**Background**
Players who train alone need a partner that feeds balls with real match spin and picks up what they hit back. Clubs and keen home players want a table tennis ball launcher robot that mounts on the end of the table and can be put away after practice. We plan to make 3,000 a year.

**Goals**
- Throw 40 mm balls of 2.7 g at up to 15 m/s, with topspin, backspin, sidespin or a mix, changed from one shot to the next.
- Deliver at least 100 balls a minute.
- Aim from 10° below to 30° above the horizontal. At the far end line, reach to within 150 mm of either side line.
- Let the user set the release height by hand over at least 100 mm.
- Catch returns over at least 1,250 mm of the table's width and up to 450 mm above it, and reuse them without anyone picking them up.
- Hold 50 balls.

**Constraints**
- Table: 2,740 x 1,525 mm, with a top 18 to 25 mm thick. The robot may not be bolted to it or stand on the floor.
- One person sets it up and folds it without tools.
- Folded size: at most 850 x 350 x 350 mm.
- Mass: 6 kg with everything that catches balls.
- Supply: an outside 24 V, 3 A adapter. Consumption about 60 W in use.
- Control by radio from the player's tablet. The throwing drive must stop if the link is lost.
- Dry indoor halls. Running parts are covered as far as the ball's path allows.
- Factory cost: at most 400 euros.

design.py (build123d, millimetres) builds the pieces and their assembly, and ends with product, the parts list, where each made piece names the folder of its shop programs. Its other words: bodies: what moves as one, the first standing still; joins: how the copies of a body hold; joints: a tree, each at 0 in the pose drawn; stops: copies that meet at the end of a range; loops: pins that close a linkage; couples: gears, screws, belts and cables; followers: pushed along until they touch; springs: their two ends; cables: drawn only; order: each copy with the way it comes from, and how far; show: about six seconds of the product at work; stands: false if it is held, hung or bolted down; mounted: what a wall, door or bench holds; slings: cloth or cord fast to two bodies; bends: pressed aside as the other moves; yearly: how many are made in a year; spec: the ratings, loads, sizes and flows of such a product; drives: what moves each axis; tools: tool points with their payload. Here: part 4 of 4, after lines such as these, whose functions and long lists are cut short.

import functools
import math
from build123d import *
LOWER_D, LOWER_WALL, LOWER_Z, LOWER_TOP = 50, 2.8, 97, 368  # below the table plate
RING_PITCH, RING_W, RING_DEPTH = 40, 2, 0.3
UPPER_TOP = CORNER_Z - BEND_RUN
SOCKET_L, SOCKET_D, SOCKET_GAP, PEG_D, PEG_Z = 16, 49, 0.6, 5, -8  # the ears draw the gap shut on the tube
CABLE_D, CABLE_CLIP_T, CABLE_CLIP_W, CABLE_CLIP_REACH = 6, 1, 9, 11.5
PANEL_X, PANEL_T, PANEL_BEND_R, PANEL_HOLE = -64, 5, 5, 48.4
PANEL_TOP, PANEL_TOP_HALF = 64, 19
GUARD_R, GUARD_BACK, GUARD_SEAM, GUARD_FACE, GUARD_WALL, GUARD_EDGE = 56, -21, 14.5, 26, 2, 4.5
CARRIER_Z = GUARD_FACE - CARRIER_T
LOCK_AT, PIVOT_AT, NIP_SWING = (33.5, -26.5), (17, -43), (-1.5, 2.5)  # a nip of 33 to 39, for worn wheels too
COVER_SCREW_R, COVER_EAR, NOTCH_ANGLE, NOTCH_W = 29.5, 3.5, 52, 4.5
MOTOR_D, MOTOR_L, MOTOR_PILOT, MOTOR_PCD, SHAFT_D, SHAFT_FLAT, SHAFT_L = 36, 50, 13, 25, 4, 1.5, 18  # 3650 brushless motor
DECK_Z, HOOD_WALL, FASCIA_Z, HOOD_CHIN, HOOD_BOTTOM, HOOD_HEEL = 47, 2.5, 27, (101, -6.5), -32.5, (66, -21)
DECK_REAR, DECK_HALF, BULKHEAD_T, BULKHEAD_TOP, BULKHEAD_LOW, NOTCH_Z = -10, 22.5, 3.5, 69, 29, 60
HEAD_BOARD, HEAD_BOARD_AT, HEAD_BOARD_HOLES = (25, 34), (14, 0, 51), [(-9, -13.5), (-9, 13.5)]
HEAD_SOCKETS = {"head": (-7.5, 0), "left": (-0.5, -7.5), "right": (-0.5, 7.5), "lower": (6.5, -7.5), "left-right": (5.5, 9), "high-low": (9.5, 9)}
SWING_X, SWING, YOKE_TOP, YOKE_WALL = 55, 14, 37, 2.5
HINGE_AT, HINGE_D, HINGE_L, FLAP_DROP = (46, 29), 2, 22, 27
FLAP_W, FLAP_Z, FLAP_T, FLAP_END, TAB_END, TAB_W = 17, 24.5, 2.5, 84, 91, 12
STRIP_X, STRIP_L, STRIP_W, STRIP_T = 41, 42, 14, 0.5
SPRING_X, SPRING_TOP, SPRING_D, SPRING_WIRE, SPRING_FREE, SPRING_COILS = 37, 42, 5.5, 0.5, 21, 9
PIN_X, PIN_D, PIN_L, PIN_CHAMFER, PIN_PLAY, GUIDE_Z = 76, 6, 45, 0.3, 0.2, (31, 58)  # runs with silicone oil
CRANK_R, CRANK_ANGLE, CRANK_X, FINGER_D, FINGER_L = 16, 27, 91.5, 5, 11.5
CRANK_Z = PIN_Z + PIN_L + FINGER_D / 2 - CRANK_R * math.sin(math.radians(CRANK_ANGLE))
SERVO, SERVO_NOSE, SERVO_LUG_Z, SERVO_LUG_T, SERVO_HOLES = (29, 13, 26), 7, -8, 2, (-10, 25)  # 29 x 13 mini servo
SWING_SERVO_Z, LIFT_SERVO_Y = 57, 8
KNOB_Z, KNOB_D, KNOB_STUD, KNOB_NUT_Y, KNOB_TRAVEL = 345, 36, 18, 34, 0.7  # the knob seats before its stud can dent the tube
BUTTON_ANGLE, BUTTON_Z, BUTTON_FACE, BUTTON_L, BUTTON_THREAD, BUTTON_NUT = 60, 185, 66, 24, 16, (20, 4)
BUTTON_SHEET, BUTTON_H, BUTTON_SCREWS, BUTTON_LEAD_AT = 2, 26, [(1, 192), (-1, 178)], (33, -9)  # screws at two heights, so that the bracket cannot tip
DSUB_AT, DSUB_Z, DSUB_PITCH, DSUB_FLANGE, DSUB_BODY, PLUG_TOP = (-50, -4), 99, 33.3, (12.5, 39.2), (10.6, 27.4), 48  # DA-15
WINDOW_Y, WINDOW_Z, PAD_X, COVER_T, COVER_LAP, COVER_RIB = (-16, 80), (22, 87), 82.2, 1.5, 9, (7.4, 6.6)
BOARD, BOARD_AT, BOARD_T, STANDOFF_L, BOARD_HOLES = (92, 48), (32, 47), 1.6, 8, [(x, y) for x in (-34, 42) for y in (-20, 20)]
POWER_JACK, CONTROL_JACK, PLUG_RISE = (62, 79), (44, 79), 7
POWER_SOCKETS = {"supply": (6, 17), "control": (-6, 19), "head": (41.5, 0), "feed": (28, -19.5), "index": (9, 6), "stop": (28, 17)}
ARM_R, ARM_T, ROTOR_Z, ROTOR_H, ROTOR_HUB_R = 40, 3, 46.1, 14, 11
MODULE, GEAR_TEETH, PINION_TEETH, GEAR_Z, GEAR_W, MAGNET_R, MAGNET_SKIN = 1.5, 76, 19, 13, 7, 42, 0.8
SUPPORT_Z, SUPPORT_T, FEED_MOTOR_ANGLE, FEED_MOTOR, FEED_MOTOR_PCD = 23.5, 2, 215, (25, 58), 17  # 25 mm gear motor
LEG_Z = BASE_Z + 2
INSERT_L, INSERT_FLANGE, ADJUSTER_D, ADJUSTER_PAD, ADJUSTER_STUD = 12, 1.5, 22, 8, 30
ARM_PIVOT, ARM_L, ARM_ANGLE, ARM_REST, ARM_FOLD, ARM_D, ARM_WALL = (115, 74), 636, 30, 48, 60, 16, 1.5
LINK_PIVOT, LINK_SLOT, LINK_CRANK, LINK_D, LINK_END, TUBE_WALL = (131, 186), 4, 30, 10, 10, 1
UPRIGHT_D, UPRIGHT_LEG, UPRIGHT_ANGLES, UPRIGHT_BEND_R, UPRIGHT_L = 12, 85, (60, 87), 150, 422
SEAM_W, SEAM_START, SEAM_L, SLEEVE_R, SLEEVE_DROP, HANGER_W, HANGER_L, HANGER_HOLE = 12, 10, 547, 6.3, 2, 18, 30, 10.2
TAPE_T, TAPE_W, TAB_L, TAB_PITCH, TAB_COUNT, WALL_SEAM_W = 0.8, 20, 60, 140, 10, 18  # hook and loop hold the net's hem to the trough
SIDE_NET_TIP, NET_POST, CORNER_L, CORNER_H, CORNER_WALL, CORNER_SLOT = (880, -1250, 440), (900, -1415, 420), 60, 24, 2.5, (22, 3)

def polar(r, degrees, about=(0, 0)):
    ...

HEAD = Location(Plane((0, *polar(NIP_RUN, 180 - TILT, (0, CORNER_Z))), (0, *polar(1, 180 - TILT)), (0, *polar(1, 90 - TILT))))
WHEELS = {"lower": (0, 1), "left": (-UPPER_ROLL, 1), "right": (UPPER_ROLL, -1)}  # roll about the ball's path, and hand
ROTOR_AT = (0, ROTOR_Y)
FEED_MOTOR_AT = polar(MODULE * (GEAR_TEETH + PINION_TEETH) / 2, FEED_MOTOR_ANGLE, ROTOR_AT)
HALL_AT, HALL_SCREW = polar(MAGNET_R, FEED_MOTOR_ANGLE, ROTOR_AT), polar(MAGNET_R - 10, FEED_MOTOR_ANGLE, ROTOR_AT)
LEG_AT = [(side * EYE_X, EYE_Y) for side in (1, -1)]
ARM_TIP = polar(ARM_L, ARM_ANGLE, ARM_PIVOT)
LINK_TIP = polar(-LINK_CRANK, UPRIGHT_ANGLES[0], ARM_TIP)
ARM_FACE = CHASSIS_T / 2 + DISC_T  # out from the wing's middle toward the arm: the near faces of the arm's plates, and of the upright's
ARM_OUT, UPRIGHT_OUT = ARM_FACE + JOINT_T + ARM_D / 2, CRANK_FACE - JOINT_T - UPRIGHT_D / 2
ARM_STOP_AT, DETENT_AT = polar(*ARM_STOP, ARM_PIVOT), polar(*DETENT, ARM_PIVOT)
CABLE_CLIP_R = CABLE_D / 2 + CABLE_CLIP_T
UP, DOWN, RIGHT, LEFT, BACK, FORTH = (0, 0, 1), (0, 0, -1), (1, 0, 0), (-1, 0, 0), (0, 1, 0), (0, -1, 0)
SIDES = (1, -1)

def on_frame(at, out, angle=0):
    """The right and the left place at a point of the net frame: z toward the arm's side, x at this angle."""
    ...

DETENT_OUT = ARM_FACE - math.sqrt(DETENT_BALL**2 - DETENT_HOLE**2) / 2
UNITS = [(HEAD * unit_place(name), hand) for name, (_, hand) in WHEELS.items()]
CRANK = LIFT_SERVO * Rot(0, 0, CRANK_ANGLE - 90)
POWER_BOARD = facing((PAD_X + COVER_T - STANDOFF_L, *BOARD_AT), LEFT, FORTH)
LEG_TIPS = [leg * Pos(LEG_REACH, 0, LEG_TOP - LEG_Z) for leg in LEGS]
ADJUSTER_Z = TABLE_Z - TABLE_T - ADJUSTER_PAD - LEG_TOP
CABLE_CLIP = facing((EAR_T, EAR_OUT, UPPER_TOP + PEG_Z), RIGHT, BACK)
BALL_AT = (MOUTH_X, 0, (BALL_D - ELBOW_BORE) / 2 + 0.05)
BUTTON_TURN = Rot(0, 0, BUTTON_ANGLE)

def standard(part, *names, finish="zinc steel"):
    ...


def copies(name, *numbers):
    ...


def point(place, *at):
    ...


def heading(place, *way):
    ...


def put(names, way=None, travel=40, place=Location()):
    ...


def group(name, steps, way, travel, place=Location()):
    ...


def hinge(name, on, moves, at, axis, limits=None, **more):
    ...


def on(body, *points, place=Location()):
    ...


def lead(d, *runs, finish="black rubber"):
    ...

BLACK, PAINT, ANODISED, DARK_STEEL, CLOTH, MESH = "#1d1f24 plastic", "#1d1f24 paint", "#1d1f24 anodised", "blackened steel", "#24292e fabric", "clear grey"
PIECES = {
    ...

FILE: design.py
    **standard("ISO7045 M3x4", "Button bracket screw", finish=DARK_STEEL),
    **standard("ISO7045 M3x6", "Feed motor screw", "Power board screw"), **standard("ISO7045 M3x8", "Rotor screw", "Wheel motor screw"),
    **standard("ISO7045 M4x8", "Panel screw", finish=DARK_STEEL), **standard("ISO7045 M4x12", "Elbow screw", finish=DARK_STEEL), **standard("ISO7045 M4x14", "Cable clip screw", finish=DARK_STEEL),
    **standard("ISO7380 M4x12", "Tube screw", finish=DARK_STEEL), **standard("ISO7380 M4x6", "Socket screw", finish=DARK_STEEL), **standard("ISO7380 M4x12", "Floor screw"), **standard("ISO7380 M5x10", "Carrier pivot screw", finish=DARK_STEEL),
    **standard("ISO7380 M5x25", "Link screw", finish=DARK_STEEL), **standard("ISO7380 M5x20", "Stop screw", finish=DARK_STEEL), **standard("ISO7380 M6x25", "Pivot screw", finish=DARK_STEEL),
    **standard("ISO7380 M6x16", "Leg pivot screw"), **standard("ISO4762 M4x50", "Spacer screw", finish=DARK_STEEL), **standard("INSERT M4x8", "Spacer insert", finish="brass"), **standard("ISO4762 M5x10", "Lock screw", finish=DARK_STEEL),
    **standard("ISO4026 M4x8", "Set screw", finish=DARK_STEEL), **standard("ISO4032 M4", "Floor nut", "Elbow nut", finish=DARK_STEEL), **standard("ISO4032 M6", "Knob nut"),
    **standard("ISO10511 M3", "Servo bracket nut"), **standard("ISO7040 M5", "Link nut", "Stop nut"), **standard("ISO7040 M6", "Pivot nut"),
    **standard("ISO4032 M3", "Jack post nut"), **standard("ISO4035 M5", "Link post"), **standard("ISO4035 M8", "Detent nut"), **standard("DIN6799 7", "Yoke clip", finish=DARK_STEEL),
    **standard("ISO4035 M8x1", "Power socket nut"), **standard("ISO4035 M6x0.5", "Control socket nut"), **standard("DIN6799 4", "Shaft clip", finish=DARK_STEEL),
    **standard("ISO7089 M5", "Lock washer", finish=DARK_STEEL), **standard("NYLON M5", "Link washer", finish="white plastic"), **standard("DIN137 M6", "Leg wave washer"),
    **standard("STANDOFF M3x8", "Standoff"), **standard("MAGNET 6x3", "Index magnet", finish="chrome"), **standard("JACK 5.5x2.1", "Power socket", finish="chrome"),
}

CARRIERS = [*copies("Motor carrier", 1, 2), "Right motor carrier-1"]
ON_HEAD = ["head", "yoke", "flap", "crank", "push pin", "ball", *[f"{name} {body}" for name in WHEELS for body in ("carrier", "wheel")]]
HANDS, SHOT = {"right": 1, "left": -1}, 300
SLEEVES, LOOP_TABS = ["Net sleeve-1", "Left net sleeve-1"], copies("Loop tab", *range(1, TAB_COUNT + 1))
bodies = {
    "base": ["Lower body-1"],
    "feed rotor": ["Feed shaft-1", "Feed gear-1", "Shaft clip-1", "Feed rotor-1", "Rotor screw-1", *copies("Index magnet", 1, 2, 3, 4), *copies("Stirring spring", 1, 2)],
    "feed pinion": ["Feed motor shaft-1", "Feed pinion-1"],
    "knob": ["Clamp knob-1"],
    "head": ["Upper tube-1", "Right elbow half-1", "Left elbow half-1", "Head panel-1", "Hood-1", "Swing bush-1", "Placing motor cover-1", "Servo bracket-1", "Head board-1", "Cable clip-1", "Cable clip screw-1",
             *[copy for name in ("Elbow nut", "Spacer tube", "Spacer screw", "Spacer insert", "Carrier pivot screw", "Lock washer", "Lock screw") for copy in copies(name, 1, 2, 3)],
             *copies("Panel screw", 1, 2, 3, 4),
             *[copy for name in ("Elbow screw", "Placing cover screw", "Servo", "Swing servo screw", "Servo bracket screw", "Servo bracket nut", "Lift servo screw", "Head board screw") for copy in copies(name, 1, 2)]],
    "yoke": ["Deflector yoke-1", "Servo output-1", "Yoke clip-1", "Hinge pin-1", "Flap spring-1"],
    "flap": ["Deflector flap-1", "Wear strip-1"],
    "crank": ["Servo crank-1", "Servo output-2", "Horn screw-1"],
    "push pin": ["Push pin-1"],
    "ball": ["Ball-1"],
}
joints = [
    hinge("feed", "base", "feed rotor", (*ROTOR_AT, ROTOR_Z), DOWN),
    hinge("feed motor", "base", "feed pinion", (*FEED_MOTOR_AT, GEAR_Z), DOWN),
    {"name": "knob", "type": "screw", "on": "base", "moves": "knob", "at": [0, KNOB_NUT_Y, KNOB_Z], "axis": BACK, "pitch": 1, "range": [0, 12 * 360], "comes_out": True},
    # The head slides whether the net is open or not; only its turn needs the frame at its rest
    {"name": "height", "type": "turn-slide", "on": "base", "moves": "head", "at": [0, 0, KNOB_Z], "axis": UP, "comes_out": True, "holds_by": ["Clamp knob-1", "Upper tube-1"],
     "after": {"knob": 360, "right net arm": ARM_REST, "left net arm": ARM_REST}, "range": {"slide": [LOWER_TOP + SOCKET_L - UPPER_TOP, RING_PITCH], "turn": [0, 180]}},
    hinge("left-right", "head", "yoke", point(HEAD, SWING_X, 0, DECK_Z), heading(HEAD, *UP), (-SWING, SWING)),
    hinge("high-low", "head", "crank", point(CRANK), heading(HEAD, *FORTH), (0, 2 * CRANK_ANGLE)),
    {"name": "push pin", "type": "slide", "on": "head", "moves": "push pin", "at": point(HEAD, PIN_X, 0, DECK_Z), "axis": heading(HEAD, *DOWN), "range": [0, 15]},
    hinge("flap", "yoke", "flap", point(HEAD, HINGE_AT[0], 0, HINGE_AT[1]), heading(HEAD, *BACK), (0, FLAP_DROP + 1.5)),
    {"name": "shot", "type": "slide", "on": "head", "moves": "ball", "at": point(HEAD, *BALL_AT), "axis": heading(HEAD, *RIGHT), "range": [0, SHOT], "comes_out": True, "holds_by": "load"},
]
joins = [
    *[[copy, "Ball channel-1", "press"] for copy in copies("Flanged bush", 1, 2)], *[[copy, "Feed gear-1", "press"] for copy in copies("Index magnet", 1, 2, 3, 4)],
    *[[copy, "Feed rotor-1", "clamp"] for copy in copies("Stirring spring", 1, 2)], *[[copy, "Cover plate-1", "press"] for copy in copies("Standoff", 1, 2, 3, 4)],
    ["Feed pinion-1", "Feed motor shaft-1", "press"], ["Shaft clip-1", "Feed shaft-1", "snap"],
    ["Swing bush-1", "Hood-1", "press"], ["Yoke clip-1", "Deflector yoke-1", "snap"], *[[copy, "Hood-1", "press"] for copy in copies("Spacer insert", 1, 2, 3)],
    *[[copy, "Chassis-1", "snap"] for copy in copies("Rubber foot", 1, 2, 3, 4)],
    ["Hinge pin-1", "Deflector yoke-1", "press"], ["Wear strip-1", "Deflector flap-1", "glue"],
    ["Catch net-1", "Net binding-1", "sew"], ["Catch net-1", "Net hem-1", "sew"], ["Wall seam-1", "Trough rear-1", "sew"],
    ["Hook tape-1", "Trough rear-1", "sew"], *[[copy, "Catch net-1", "sew"] for copy in LOOP_TABS],
]
drives = [
    {"joint": "feed", "by": ["Feed motor-1", "Feed motor shaft-1"], "rated": 0.5, "peak": 0.75, "speed": 195},  # the bridge limits the current, and with it the torque
    {"joint": "left-right", "by": ["Servo-1", "Servo output-1"], "rated": 0.12, "peak": 0.35, "speed": 300},
    {"joint": "high-low", "by": ["Servo-2", "Servo output-2"], "rated": 0.12, "peak": 0.35, "speed": 300},
]
followers = [{"joint": "push pin", "between": ["Push pin-1", "Servo crank-1"], "toward": -1}, {"joint": "flap", "between": ["Deflector flap-1", "Push pin-1"], "toward": -1}]
wheel_steps, stops, loops, frame_steps = [], [], [], []

for k, (name, (place, hand), carrier_copy) in enumerate(zip(WHEELS, UNITS, CARRIERS), 1):
    pair, triple = (2 * k - 1, 2 * k), (3 * k - 2, 3 * k - 1, 3 * k)
    bodies[f"{name} carrier"] = [carrier_copy, f"Wheel motor-{k}", f"Guard cup-{k}", f"Motor cover-{k}", *copies("Wheel motor screw", *pair), *copies("Motor cover screw", *pair)]
    bodies[f"{name} wheel"] = [f"Wheel motor shaft-{k}", f"Wheel hub-{k}", f"Set screw-{k}", f"Foam ring-{k}", f"Clamp disc-{k}", *copies("Wheel screw", *triple)]
    joints += [
        # these come off with their two screws
        hinge(f"{name} nip", "head", f"{name} carrier", point(place, PIVOT_AT[0], hand * PIVOT_AT[1], CARRIER_Z), heading(place, 0, 0, hand), NIP_SWING, holds_by=[f"Lock washer-{k}", carrier_copy]),
        hinge(f"{name} wheel", f"{name} carrier", f"{name} wheel", point(place), heading(place, 0, 0, hand)),
    ]
    joins.append([f"Guard cup-{k}", carrier_copy, "snap"])
    drives.append({"joint": f"{name} wheel", "by": [f"Wheel motor-{k}", f"Wheel motor shaft-{k}"], "rated": 0.03, "peak": 0.08, "speed": 27000})
    wheel = [put(f"Wheel hub-{k}"), put(f"Foam ring-{k}", DOWN, 30, place), put(f"Clamp disc-{k}", DOWN, 10, place), put(copies("Wheel screw", *triple), DOWN, 15, place)]
    wheel_steps = [*group(f"{name} wheel unit", [
        put(carrier_copy), put([f"Wheel motor-{k}", f"Wheel motor shaft-{k}"], UP, 30, place), put(copies("Wheel motor screw", *pair), DOWN, 20, place),
        *group(f"{name} wheel", wheel, DOWN, 25, place), put(f"Set screw-{k}", RIGHT, 60, place), put(f"Guard cup-{k}", DOWN, 35, place),
        put(f"Motor cover-{k}", UP, 55, place), put(copies("Motor cover screw", *pair), UP, 70, place)], LEFT, 80, place),
        put(f"Carrier pivot screw-{k}", UP, 15, place), put(f"Lock washer-{k}", UP, 10, place), put(f"Lock screw-{k}", UP, 15, place), *wheel_steps]

for k, (name, side) in enumerate(HANDS.items(), 1):
    located = lambda at, out: point(on_frame(at, out)[k - 1])
    arm_side, link_side, sleeve = (0, side, 0), (0, -side, 0), SLEEVES[k - 1]
    upward, outward, inward = (heading(on_frame((0, 0), 0, angle)[k - 1], *RIGHT) for angle in (UPRIGHT_ANGLES[1], ARM_ANGLE, ARM_ANGLE + 180))
    bodies[f"{name} leg"] = [f"Support leg-{k}", *copies("Tube insert", k, k + 2), f"Leg pivot screw-{k}", f"Leg wave washer-{k}"]
    bodies[f"{name} adjuster"] = [f"Leg adjuster-{k}"]
    bodies[f"{name} arm"] = [f"Stretching tube-{k}", f"Arm plate-{k}", f"Knuckle plate-{k}", *copies("Arm cap", k, k + 2), *[f"{piece}-{k + 2}" for piece in ("Stop sleeve", "Stop screw", "Stop nut")]]
    bodies[f"{name} link"] = [f"Actuating tube-{k}"]
    bodies[f"{name} upright"] = [f"Net upright-{k}", f"Crank plate-{k}", sleeve, f"Net hanger-{k}", f"Upright cap-{k}", f"Link washer-{k}", f"Pivot disc-{k + 4}",
                                 *[f"{piece}-{k + 2}" for piece in ("Pivot disc", "Pivot screw", "Pivot spring", "Pivot nut", "Link screw", "Link nut")]]
    bodies[f"{name} detent"] = [f"Detent ball-{k}"]
    joints += [
        hinge(f"{name} leg", "base", f"{name} leg", (*LEG_AT[k - 1], LEG_Z), (0, 0, side), (-116, 62), holds_by=[f"Leg wave washer-{k}", "Chassis-1"]),
        {"name": f"{name} adjuster", "type": "screw", "on": f"{name} leg", "moves": f"{name} adjuster", "at": point(LEG_TIPS[k - 1]), "axis": UP, "pitch": 1, "range": [-360 * (ADJUSTER_Z - INSERT_FLANGE), 20 * 360], "comes_out": True},
        hinge(f"{name} net arm", "base", f"{name} arm", located(ARM_PIVOT, ARM_FACE), link_side, (0, ARM_FOLD), holds_by=[f"Pivot disc-{k}", f"Arm plate-{k}"]),
        hinge(f"{name} upright", f"{name} arm", f"{name} upright", located(ARM_TIP, ARM_FACE), link_side, holds_by=[f"Pivot disc-{k + 2}", f"Knuckle plate-{k}"]),
        hinge(f"{name} link", "base", f"{name} link", located(LINK_PIVOT, UPRIGHT_OUT), link_side),
        {"name": f"{name} detent", "type": "slide", "on": "base", "moves": f"{name} detent", "at": located(DETENT_AT, DETENT_OUT), "axis": link_side, "range": [0, 1]},
    ]
    loops.append({"between": [f"{name} link", f"{name} upright"], "at": located(LINK_TIP, UPRIGHT_OUT), "axis": link_side})
    followers.append({"joint": f"{name} detent", "between": [f"Detent ball-{k}", f"Arm plate-{k}"], "toward": -1})
    stops += [*[{"joint": f"{name} net arm", "at": at, "between": [f"Arm plate-{k}", f"Stop sleeve-{k}"]} for at in (0, ARM_FOLD)],
              {"joint": f"{name} net arm", "at": 0, "between": [f"Crank plate-{k}", f"Stop sleeve-{k + 2}"]}]
    joins += [*[[copy, f"Support leg-{k}", "press"] for copy in copies("Tube insert", k, k + 2)], *[[copy, f"Stretching tube-{k}", "press"] for copy in copies("Arm cap", k, k + 2)],
              [f"Arm plate-{k}", f"Stretching tube-{k}", "weld"], [f"Knuckle plate-{k}", f"Stretching tube-{k}", "weld"], [f"Crank plate-{k}", f"Net upright-{k}", "weld"],
              [f"Upright cap-{k}", f"Net upright-{k}", "press"], ["Catch net-1", sleeve, "sew"], [f"Net hanger-{k}", sleeve, "sew"],
              [f"Seam tape-{k}", "Catch net-1", "sew"], [f"Side net-{k}", f"Seam tape-{k}", "sew"], [f"Side binding-{k}", f"Side net-{k}", "sew"], [f"Side hem-{k}", f"Side net-{k}", "sew"],
              [f"Trough floor-{k}", "Trough front-1", "sew"], [f"Trough floor-{k}", "Trough rear-1", "sew"],
              [f"Corner bracket-{k}", "Trough front-1", "sew"]]  # by a loop of webbing through the bracket's slot
    frame_steps += [
        put(f"Link screw-{k}", arm_side, 30), put(f"Link post-{k}", link_side, 30), put(f"Stop sleeve-{k}", arm_side, 15), put(f"Pivot disc-{k}", arm_side, 15),
        *group(f"{name} arm", [put(f"Stretching tube-{k}"), put([f"Arm plate-{k}", f"Knuckle plate-{k}"], link_side, 15), put(f"Arm cap-{k}", inward, 15), put(f"Arm cap-{k + 2}", outward, 15)], arm_side, 30),
        put([f"Pivot screw-{k}", f"Stop screw-{k}"], arm_side, 30), put(f"Pivot spring-{k}", link_side, 20), put([f"Pivot nut-{k}", f"Stop nut-{k}"], link_side, 20),
        put([f"Detent plunger-{k}", f"Detent ball-{k}"], link_side, 15), put(f"Detent nut-{k}", link_side, 20),
        put(f"Pivot screw-{k + 2}", arm_side, 30), put(f"Pivot disc-{k + 2}", link_side, 25), put(f"Pivot disc-{k + 4}", link_side, 25),
        *group(f"{name} upright", [put(f"Net upright-{k}"), put(f"Crank plate-{k}", arm_side, 15), put(sleeve, upward, UPRIGHT_L + 10), put(f"Net hanger-{k}", upward, HANGER_L + 10), put(f"Upright cap-{k}", upward, 20),
                                   put(f"Link screw-{k + 2}", arm_side, 30), put(f"Link washer-{k}", link_side, 25)], link_side, 40),
        put(f"Pivot spring-{k + 2}", link_side, 20), put(f"Pivot nut-{k + 2}", link_side, 20),
        put(f"Stop sleeve-{k + 2}", link_side, 25), put(f"Stop screw-{k + 2}", link_side, 25), put(f"Stop nut-{k + 2}", arm_side, 15),
        put(f"Actuating tube-{k}", link_side, 30), put(copies("Link nut", k, k + 2), link_side, 15),
    ]

order = [
    put("Chassis-1"), put(copies("Rubber foot", 1, 2, 3, 4), DOWN, 10), *frame_steps,
    put("Lower body-1", UP, 30), put(copies("Floor screw", 1, 2, 3, 4), DOWN, 15), put(copies("Floor nut", 1, 2, 3, 4), UP, 100),
    *group("feed", [
        put("Ball channel-1"), put("Flanged bush-1", DOWN, 15), put("Flanged bush-2", UP, 50),
        *group("motor support", [put("Motor support-1"), put(["Feed motor-1", "Feed motor shaft-1"], UP, 20), put(copies("Feed motor screw", 1, 2), DOWN, 15), put("Feed pinion-1", DOWN, 15),
                                 put("Hall switch-1", DOWN, 10), put("Hall switch screw-1", DOWN, 10)], DOWN, 70),
        put(copies("Support screw", 1, 2, 3), DOWN, 15),
        *group("feed shaft", [put("Feed gear-1"), put(copies("Index magnet", 1, 2, 3, 4), DOWN, 10), put("Feed shaft-1", UP, 15), put("Shaft clip-1", LEFT, 10)], DOWN, 50),
        put("Feed rotor-1", UP, 50), put("Rotor screw-1", UP, 80)], UP, 100),
    put(copies("Channel screw", 1, 2, 3, 4), UP, 90),
    *group("power board", [put("Cover plate-1"), put(copies("Standoff", 1, 2, 3, 4), RIGHT, 15), put(["Power socket-1", "Control socket-1"], RIGHT, 20),
                           put(["Power socket nut-1", "Control socket nut-1"], LEFT, 20), put("Power board-1", LEFT, 15), put(copies("Power board screw", 1, 2, 3, 4), LEFT, 15)], RIGHT, 30),
    put(copies("Cover plate screw", 1, 2, 3, 4), RIGHT, 15),
    *group("upper body", [put("Upper body-1"), put("Head socket-1", UP, 20), put(copies("Jack post", 1, 2), UP, 15), put(copies("Jack post nut", 1, 2), DOWN, 15), put("Lower tube-1", UP, 35),
                          put("Socket screw-1", RIGHT, 15), put("Socket screw-2", LEFT, 15),
                          *group("stop button", [put("Button bracket-1"), put("Stop button-1", RIGHT, 40, BUTTON_TURN), put("Stop button nut-1", LEFT, 30, BUTTON_TURN)], RIGHT, 80, BUTTON_TURN),
                          put("Button bracket screw-1", BACK, 15, BUTTON_TURN), put("Button bracket screw-2", FORTH, 15, BUTTON_TURN)], UP, 70),
    put(copies("Wing screw", 1, 2), BACK, 25), put("Stirring spring-1", RIGHT, 30), put("Stirring spring-2", LEFT, 30),
    *group("trough", [put("Trough rear-1"), put("Wall seam-1", FORTH, 20), put("Hook tape-1", FORTH, 20), put(copies("Trough floor", 1, 2), FORTH, 20), put("Trough front-1", FORTH, 20), put(copies("Corner bracket", 1, 2), FORTH, 20)], UP, 280),
    put("Net clamp frame-1", UP, 300), put(copies("Base screw", 1, 2, 3, 4), UP, 20),
    *group("table plate", [put("Table plate-1"), put("Knob nut-1", UP, 35)], UP, 65), put("Tube screw-1", RIGHT, 15), put("Tube screw-2", LEFT, 15),
    put(copies("Leg wave washer", 1, 2), UP, 10),
    *[step for k in (1, 2) for step in group(f"leg {k}", [put(f"Support leg-{k}"), put(f"Tube insert-{k}", DOWN, 20), put(f"Tube insert-{k + 2}", UP, 20), put(f"Leg adjuster-{k}", UP, 35)], UP, 100)],
    put(copies("Leg pivot screw", 1, 2), DOWN, 20),
    *group("catch net", [put("Catch net-1"), put(["Net binding-1", "Net hem-1"], FORTH, 20), put(LOOP_TABS, BACK, 20)], FORTH, 20),
    put(copies("Seam tape", 1, 2), FORTH, 20), put("Side net-1", RIGHT, 20), put("Side net-2", LEFT, 20), put([*copies("Side binding", 1, 2), *copies("Side hem", 1, 2)], LEFT, 20),
    *group("head", [
        put("Upper tube-1"), put("Right elbow half-1", RIGHT, 40), put("Left elbow half-1", LEFT, 40), put("Cable clip-1", RIGHT, 30),
        put([*copies("Elbow screw", 1, 2), "Cable clip screw-1"], RIGHT, 30), put(copies("Elbow nut", 1, 2, 3), LEFT, 30),
        put("Head panel-1", RIGHT, 45, HEAD), put(copies("Panel screw", 1, 2, 3, 4), LEFT, 15, HEAD),
        *group("placing head", [
            put("Hood-1"), put(copies("Spacer insert", 1, 2, 3), LEFT, 20, HEAD), put("Swing bush-1", DOWN, 20, HEAD), put(copies("Spacer tube", 1, 2, 3), LEFT, 10, HEAD),
            put("Head board-1", UP, 30, HEAD), put(copies("Head board screw", 1, 2), UP, 30, HEAD),
            put("Servo bracket-1", UP, 20, HEAD), put(copies("Servo bracket screw", 1, 2), DOWN, 15, HEAD), put(copies("Servo bracket nut", 1, 2), UP, 15, HEAD),
            *group("deflector", [put("Deflector yoke-1"), put("Flap spring-1", DOWN, 25, HEAD),
                                 *group("flap", [put("Deflector flap-1"), put("Wear strip-1", DOWN, 10, HEAD)], DOWN, 20, HEAD), put("Hinge pin-1", BACK, 25, HEAD)], DOWN, 30, HEAD),
            put("Yoke clip-1", BACK, 10, HEAD), put(["Servo-1", "Servo output-1"], UP, 30, HEAD), put(copies("Swing servo screw", 1, 2), UP, 30, HEAD), put("Push pin-1", UP, 40, HEAD),
            put(["Servo-2", "Servo output-2"], BACK, 30, HEAD), put(copies("Lift servo screw", 1, 2), BACK, 20, HEAD),
            put("Servo crank-1", BACK, 25, HEAD), put("Horn screw-1", BACK, 15, HEAD),
            {"put": ["Placing motor cover-1"], "path": [heading(HEAD, BULKHEAD_T, 0, 0), heading(HEAD, 0, 0, 65)]}, put(copies("Placing cover screw", 1, 2), DOWN, 15, HEAD)], RIGHT, 30, HEAD),
        put(copies("Spacer screw", 1, 2, 3), LEFT, 55, HEAD),
        *wheel_steps], UP, 160),
    put("Clamp knob-1", BACK, 25), put("Head plug-1", UP, 15), put(copies("Plug screw", 1, 2), UP, 20), put("Ball-1", RIGHT, 200, HEAD),
]


def plugged(board, socket, rise=PLUG_RISE, aside=0):
    """The last stretch of a lead, down into its socket on a board."""
    body, place, sockets = board
    x, y = sockets[socket]
    return on(body, (x, y + aside, BOARD_T + rise + 4), (x, y + aside, BOARD_T), place=place)


IN_BASE, IN_HEAD = ("base", POWER_BOARD, POWER_SOCKETS), ("head", HEAD * Pos(*HEAD_BOARD_AT), HEAD_SOCKETS)


def wheel_lead(name, lane, *behind_panel):
    """Down the motor, out of the cover's rear notch, behind the panel and over it into the hood."""
    place, hand = UNITS[list(WHEELS).index(name)]
    out = [(*polar(r, -hand * NOTCH_ANGLE), GUARD_FACE + z) for r, z in ((MOTOR_D / 2, MOTOR_L - 8), (20.4, 33), (21.5, 13), (26, 4.2), (34, 3.4), (46, 3.6), (60, 4.5))]
    over = [*behind_panel, (PANEL_X + 2, lane, PANEL_TOP + 4), (DECK_REAR - 20, lane, NOTCH_Z + 4), (DECK_REAR, lane, NOTCH_Z + 3.4), (DECK_REAR + 8, lane, NOTCH_Z + 4)]
    return lead(3, on(f"{name} carrier", *out, place=place), on("head", *over, place=HEAD), plugged(IN_HEAD, name))


def servo_lead(name, *way):
    """Three cores side by side: ground, 5 V and pulse."""
    return [lead(1.3, on("head", *[(x, y + 1.3 * k, z) for x, y, z in way], place=HEAD), plugged(IN_HEAD, name, aside=2.54 * k), finish=f"{colour} plastic")
            for k, colour in enumerate(("brown", "red", "orange"), -1)]


def under_channel(y, z):
    return on("base", (-34, y, z), (0, y - 1, z), (42, y, z))


# Electrics
# 24 V, 3 A: from the mains adapter into the power socket, and through a 3.15 A fuse in a holder on the power board. From there it
#   runs through the latching stop button on the lower tube and back, so the button cuts all that follows. It feeds the wheel rail (2.2 A
#   at most), the feed motor's bridge (limited to 0.22 A) and the converter (0.45 A at most): 2.9 A together, whatever jams.
# Wheel rail, 24 V, 2.2 A: a transistor on the power board switches and limits it; if it sags, the controller shuts it off within 10 ms. It is off unless
#   the controller holds it on, so a reset, a lost radio link or the tablet's stop cuts the wheels. After every power-up wheels, feed and servos stay off until they are started from the tablet. The three motors take 0.7 A each
#   at their rated torque; their peak of 1.8 A is for one at a time. A motor that stalls is cut off by its own driver.
# Head cable: 15 cores, one to each pin. Wheel rail, 5 V and two returns are 0.34 mm2, on contacts of 5 A; it hangs in a bow that pays out as the head is raised or turned.
# 5 V, 3 A: step-down converter on the power board. It feeds the two servos (0.8 A each at most) through one core of the head cable, and the Hall switch.
# 3.3 V, 0.5 A: regulator on the power board, for the controller with its radio link to the tablet, the feed motor's encoder and the board's thermistor.
# Wheel motors: their drivers are built in. Speed, direction and speed pulses of each run through its own lead, the head board and the head cable.
# Servos: a pulse line each, through the head cable, the head board and their own leads.
# Feed motor and encoder: bridge and two inputs on the power board, one six-core lead. Hall switch and control socket: an input each, three-core leads.
cables = [
    lead(3, on("base", (PAD_X + COVER_T - 13, *POWER_JACK), (63, 56, 80), (56, 38, 78)), plugged(IN_BASE, "supply")),
    lead(3, on("base", (BUTTON_FACE - BUTTON_L, 0, BUTTON_Z), (34.2, 0, BUTTON_Z - 3.2), (31, 0, BUTTON_Z - 11), (31, 0, BUTTON_Z - 25), place=BUTTON_TURN),
         on("base", (32, 14, 140), (35, -3, 126), (*BUTTON_LEAD_AT, 108), (*BUTTON_LEAD_AT, 98), (*BUTTON_LEAD_AT, 88), (42, -5, 74), (52, 1, 66)), plugged(IN_BASE, "stop")),
    lead(2, on("base", (PAD_X + COVER_T - 13, *CONTROL_JACK), (64, 43, 79), (59, 40, 74)), plugged(IN_BASE, "control"), finish="grey rubber"),
    lead(5, on("base", (*DSUB_AT, DSUB_Z - 8), (*DSUB_AT, 62), (-47, -14, 32)), under_channel(-24, 22), plugged(IN_BASE, "head"), finish="grey rubber"),
    lead(3, on("base", (FEED_MOTOR_AT[0], FEED_MOTOR_AT[1] - FEED_MOTOR[0] / 2, 80), (-60, 17, 70), (-60, 4, 36), (-50, -12, 20)), under_channel(-18, 16), on("base", (52, -6, 20)), plugged(IN_BASE, "feed")),
    lead(1.5, on("base", (*polar(10, FEED_MOTOR_ANGLE + 17, HALL_SCREW), SUPPORT_Z - 1.1), (-33, 36, 22), (-37, 8, 23), (-38, -10, 25)), under_channel(-18, 26), on("base", (52, -4, 34), (57, 12, 48)), plugged(IN_BASE, "index"), finish="grey rubber"),
    lead(CABLE_D, on("base", (*DSUB_AT, DSUB_Z + PLUG_TOP), (*DSUB_AT, 170), (-72, 4, 200), (-122, 26, 210), (-146, 52, 240), (-122, 70, 272), (-72, 68, 285), (-38, 57, 310), (-27, 50, 345), (-19, 51, 395), (-10, 49, 428)),
         on("head", (8, 47, 443), (21, 46, 460), (11, 43, 478)),
         on("head", *[(CABLE_CLIP_REACH, along, CABLE_CLIP_R) for along in (-7, 0, 7)], place=CABLE_CLIP),
         on("head", (-150, 6, 32), (-112, 1, 60), (-80, -2, 70), (PANEL_X + 2, -2, PANEL_TOP + 5), (DECK_REAR - 20, -2, NOTCH_Z + 4.5), (DECK_REAR, -2, NOTCH_Z + 3.4), place=HEAD), plugged(IN_HEAD, "head", 3)),
    wheel_lead("lower", 2.9, (-70, 29, -26), (-76, 28, -4), (-76, 22, 22), (-75, 10, 50), (-71, 4, 65)),
    *[wheel_lead(name, lane, (-68, side * 41, 3), (-75, side * 31, 24), (-75, side * 16, 50), (-71, side * 8, 65)) for name, side, lane in (("left", -1, -6.7), ("right", 1, 6.3))],
    *servo_lead("left-right", (SWING_X + SERVO_NOSE - SERVO[0], 0, SWING_SERVO_Z + 22), (25, 2, 78), (20.5, 7, 71)),
    *servo_lead("high-low", (CRANK_X - SERVO[1] / 2, -15, CRANK_Z + 12), (70, -14, 82), (45, -12, 78), (30, -10, 74), (25, -2, 71), (24.5, 6, 69)),
    *[lead(3, on("base", *[(side * x, y, z) for x, y, z in ((SIDE_NET_TIP[0] - 1, SIDE_NET_TIP[1] + 12, SIDE_NET_TIP[2]), NET_POST)])) for side in SIDES],
]

product = {
    "name": "Three-wheel table tennis ball launcher",
    "yearly": 3000,
    "pieces": PIECES,
    "bodies": bodies,
    "joins": joins,
    "joints": joints,
    "stops": stops,
    "loops": loops,
    "couples": [{"follows": "feed motor", "drive": "feed", "ratio": -GEAR_TEETH / PINION_TEETH, "between": ["Feed pinion-1", "Feed gear-1"]}],
    "followers": followers,
    "springs": [{"copy": "Flap spring-1", "from": ["flap", point(HEAD, SPRING_X, 0, FLAP_Z + FLAP_T)], "to": ["yoke", point(HEAD, SPRING_X, 0, SPRING_TOP)]}],
    "slings": [["Catch net-1", "right upright", "left upright"]],
    "bends": [["Catch net-1", copy] for body in ON_HEAD for copy in bodies[body]],
    "drives": drives,
    "tools": [{"on": "Wear strip-1", "at": point(HEAD, STRIP_X + STRIP_L / 2, 0, FLAP_Z - STRIP_T), "payload_kg": 0.0027}],
    "cables": cables,
    "order": order,
    "show": [{"move": {"feed": 90 * k, **{f"{name} wheel": 1080 * k for name in WHEELS}, **aim}, "seconds": 1.5, "steady": True} for k, aim in enumerate((
        {"left-right": SWING, "high-low": CRANK_ANGLE}, {"left-right": -SWING, "high-low": 2 * CRANK_ANGLE}, {"left-right": 0, "high-low": 0}, {"shot": SHOT}), 1)],
    "stands": False,
    "mounted": ["Table plate-1"],  # not bolted: it hangs by its weight, the plate on the table and the legs' adjusters under it
    "spec": {"grams": 6000, "volts": 24, "watts": 60,  # the mass includes the net
             "work": [{"drive": "high-low", "by": "motor", "out": "flap", "travel": FLAP_DROP, "newtons": 50, "rated": 120}]},
}
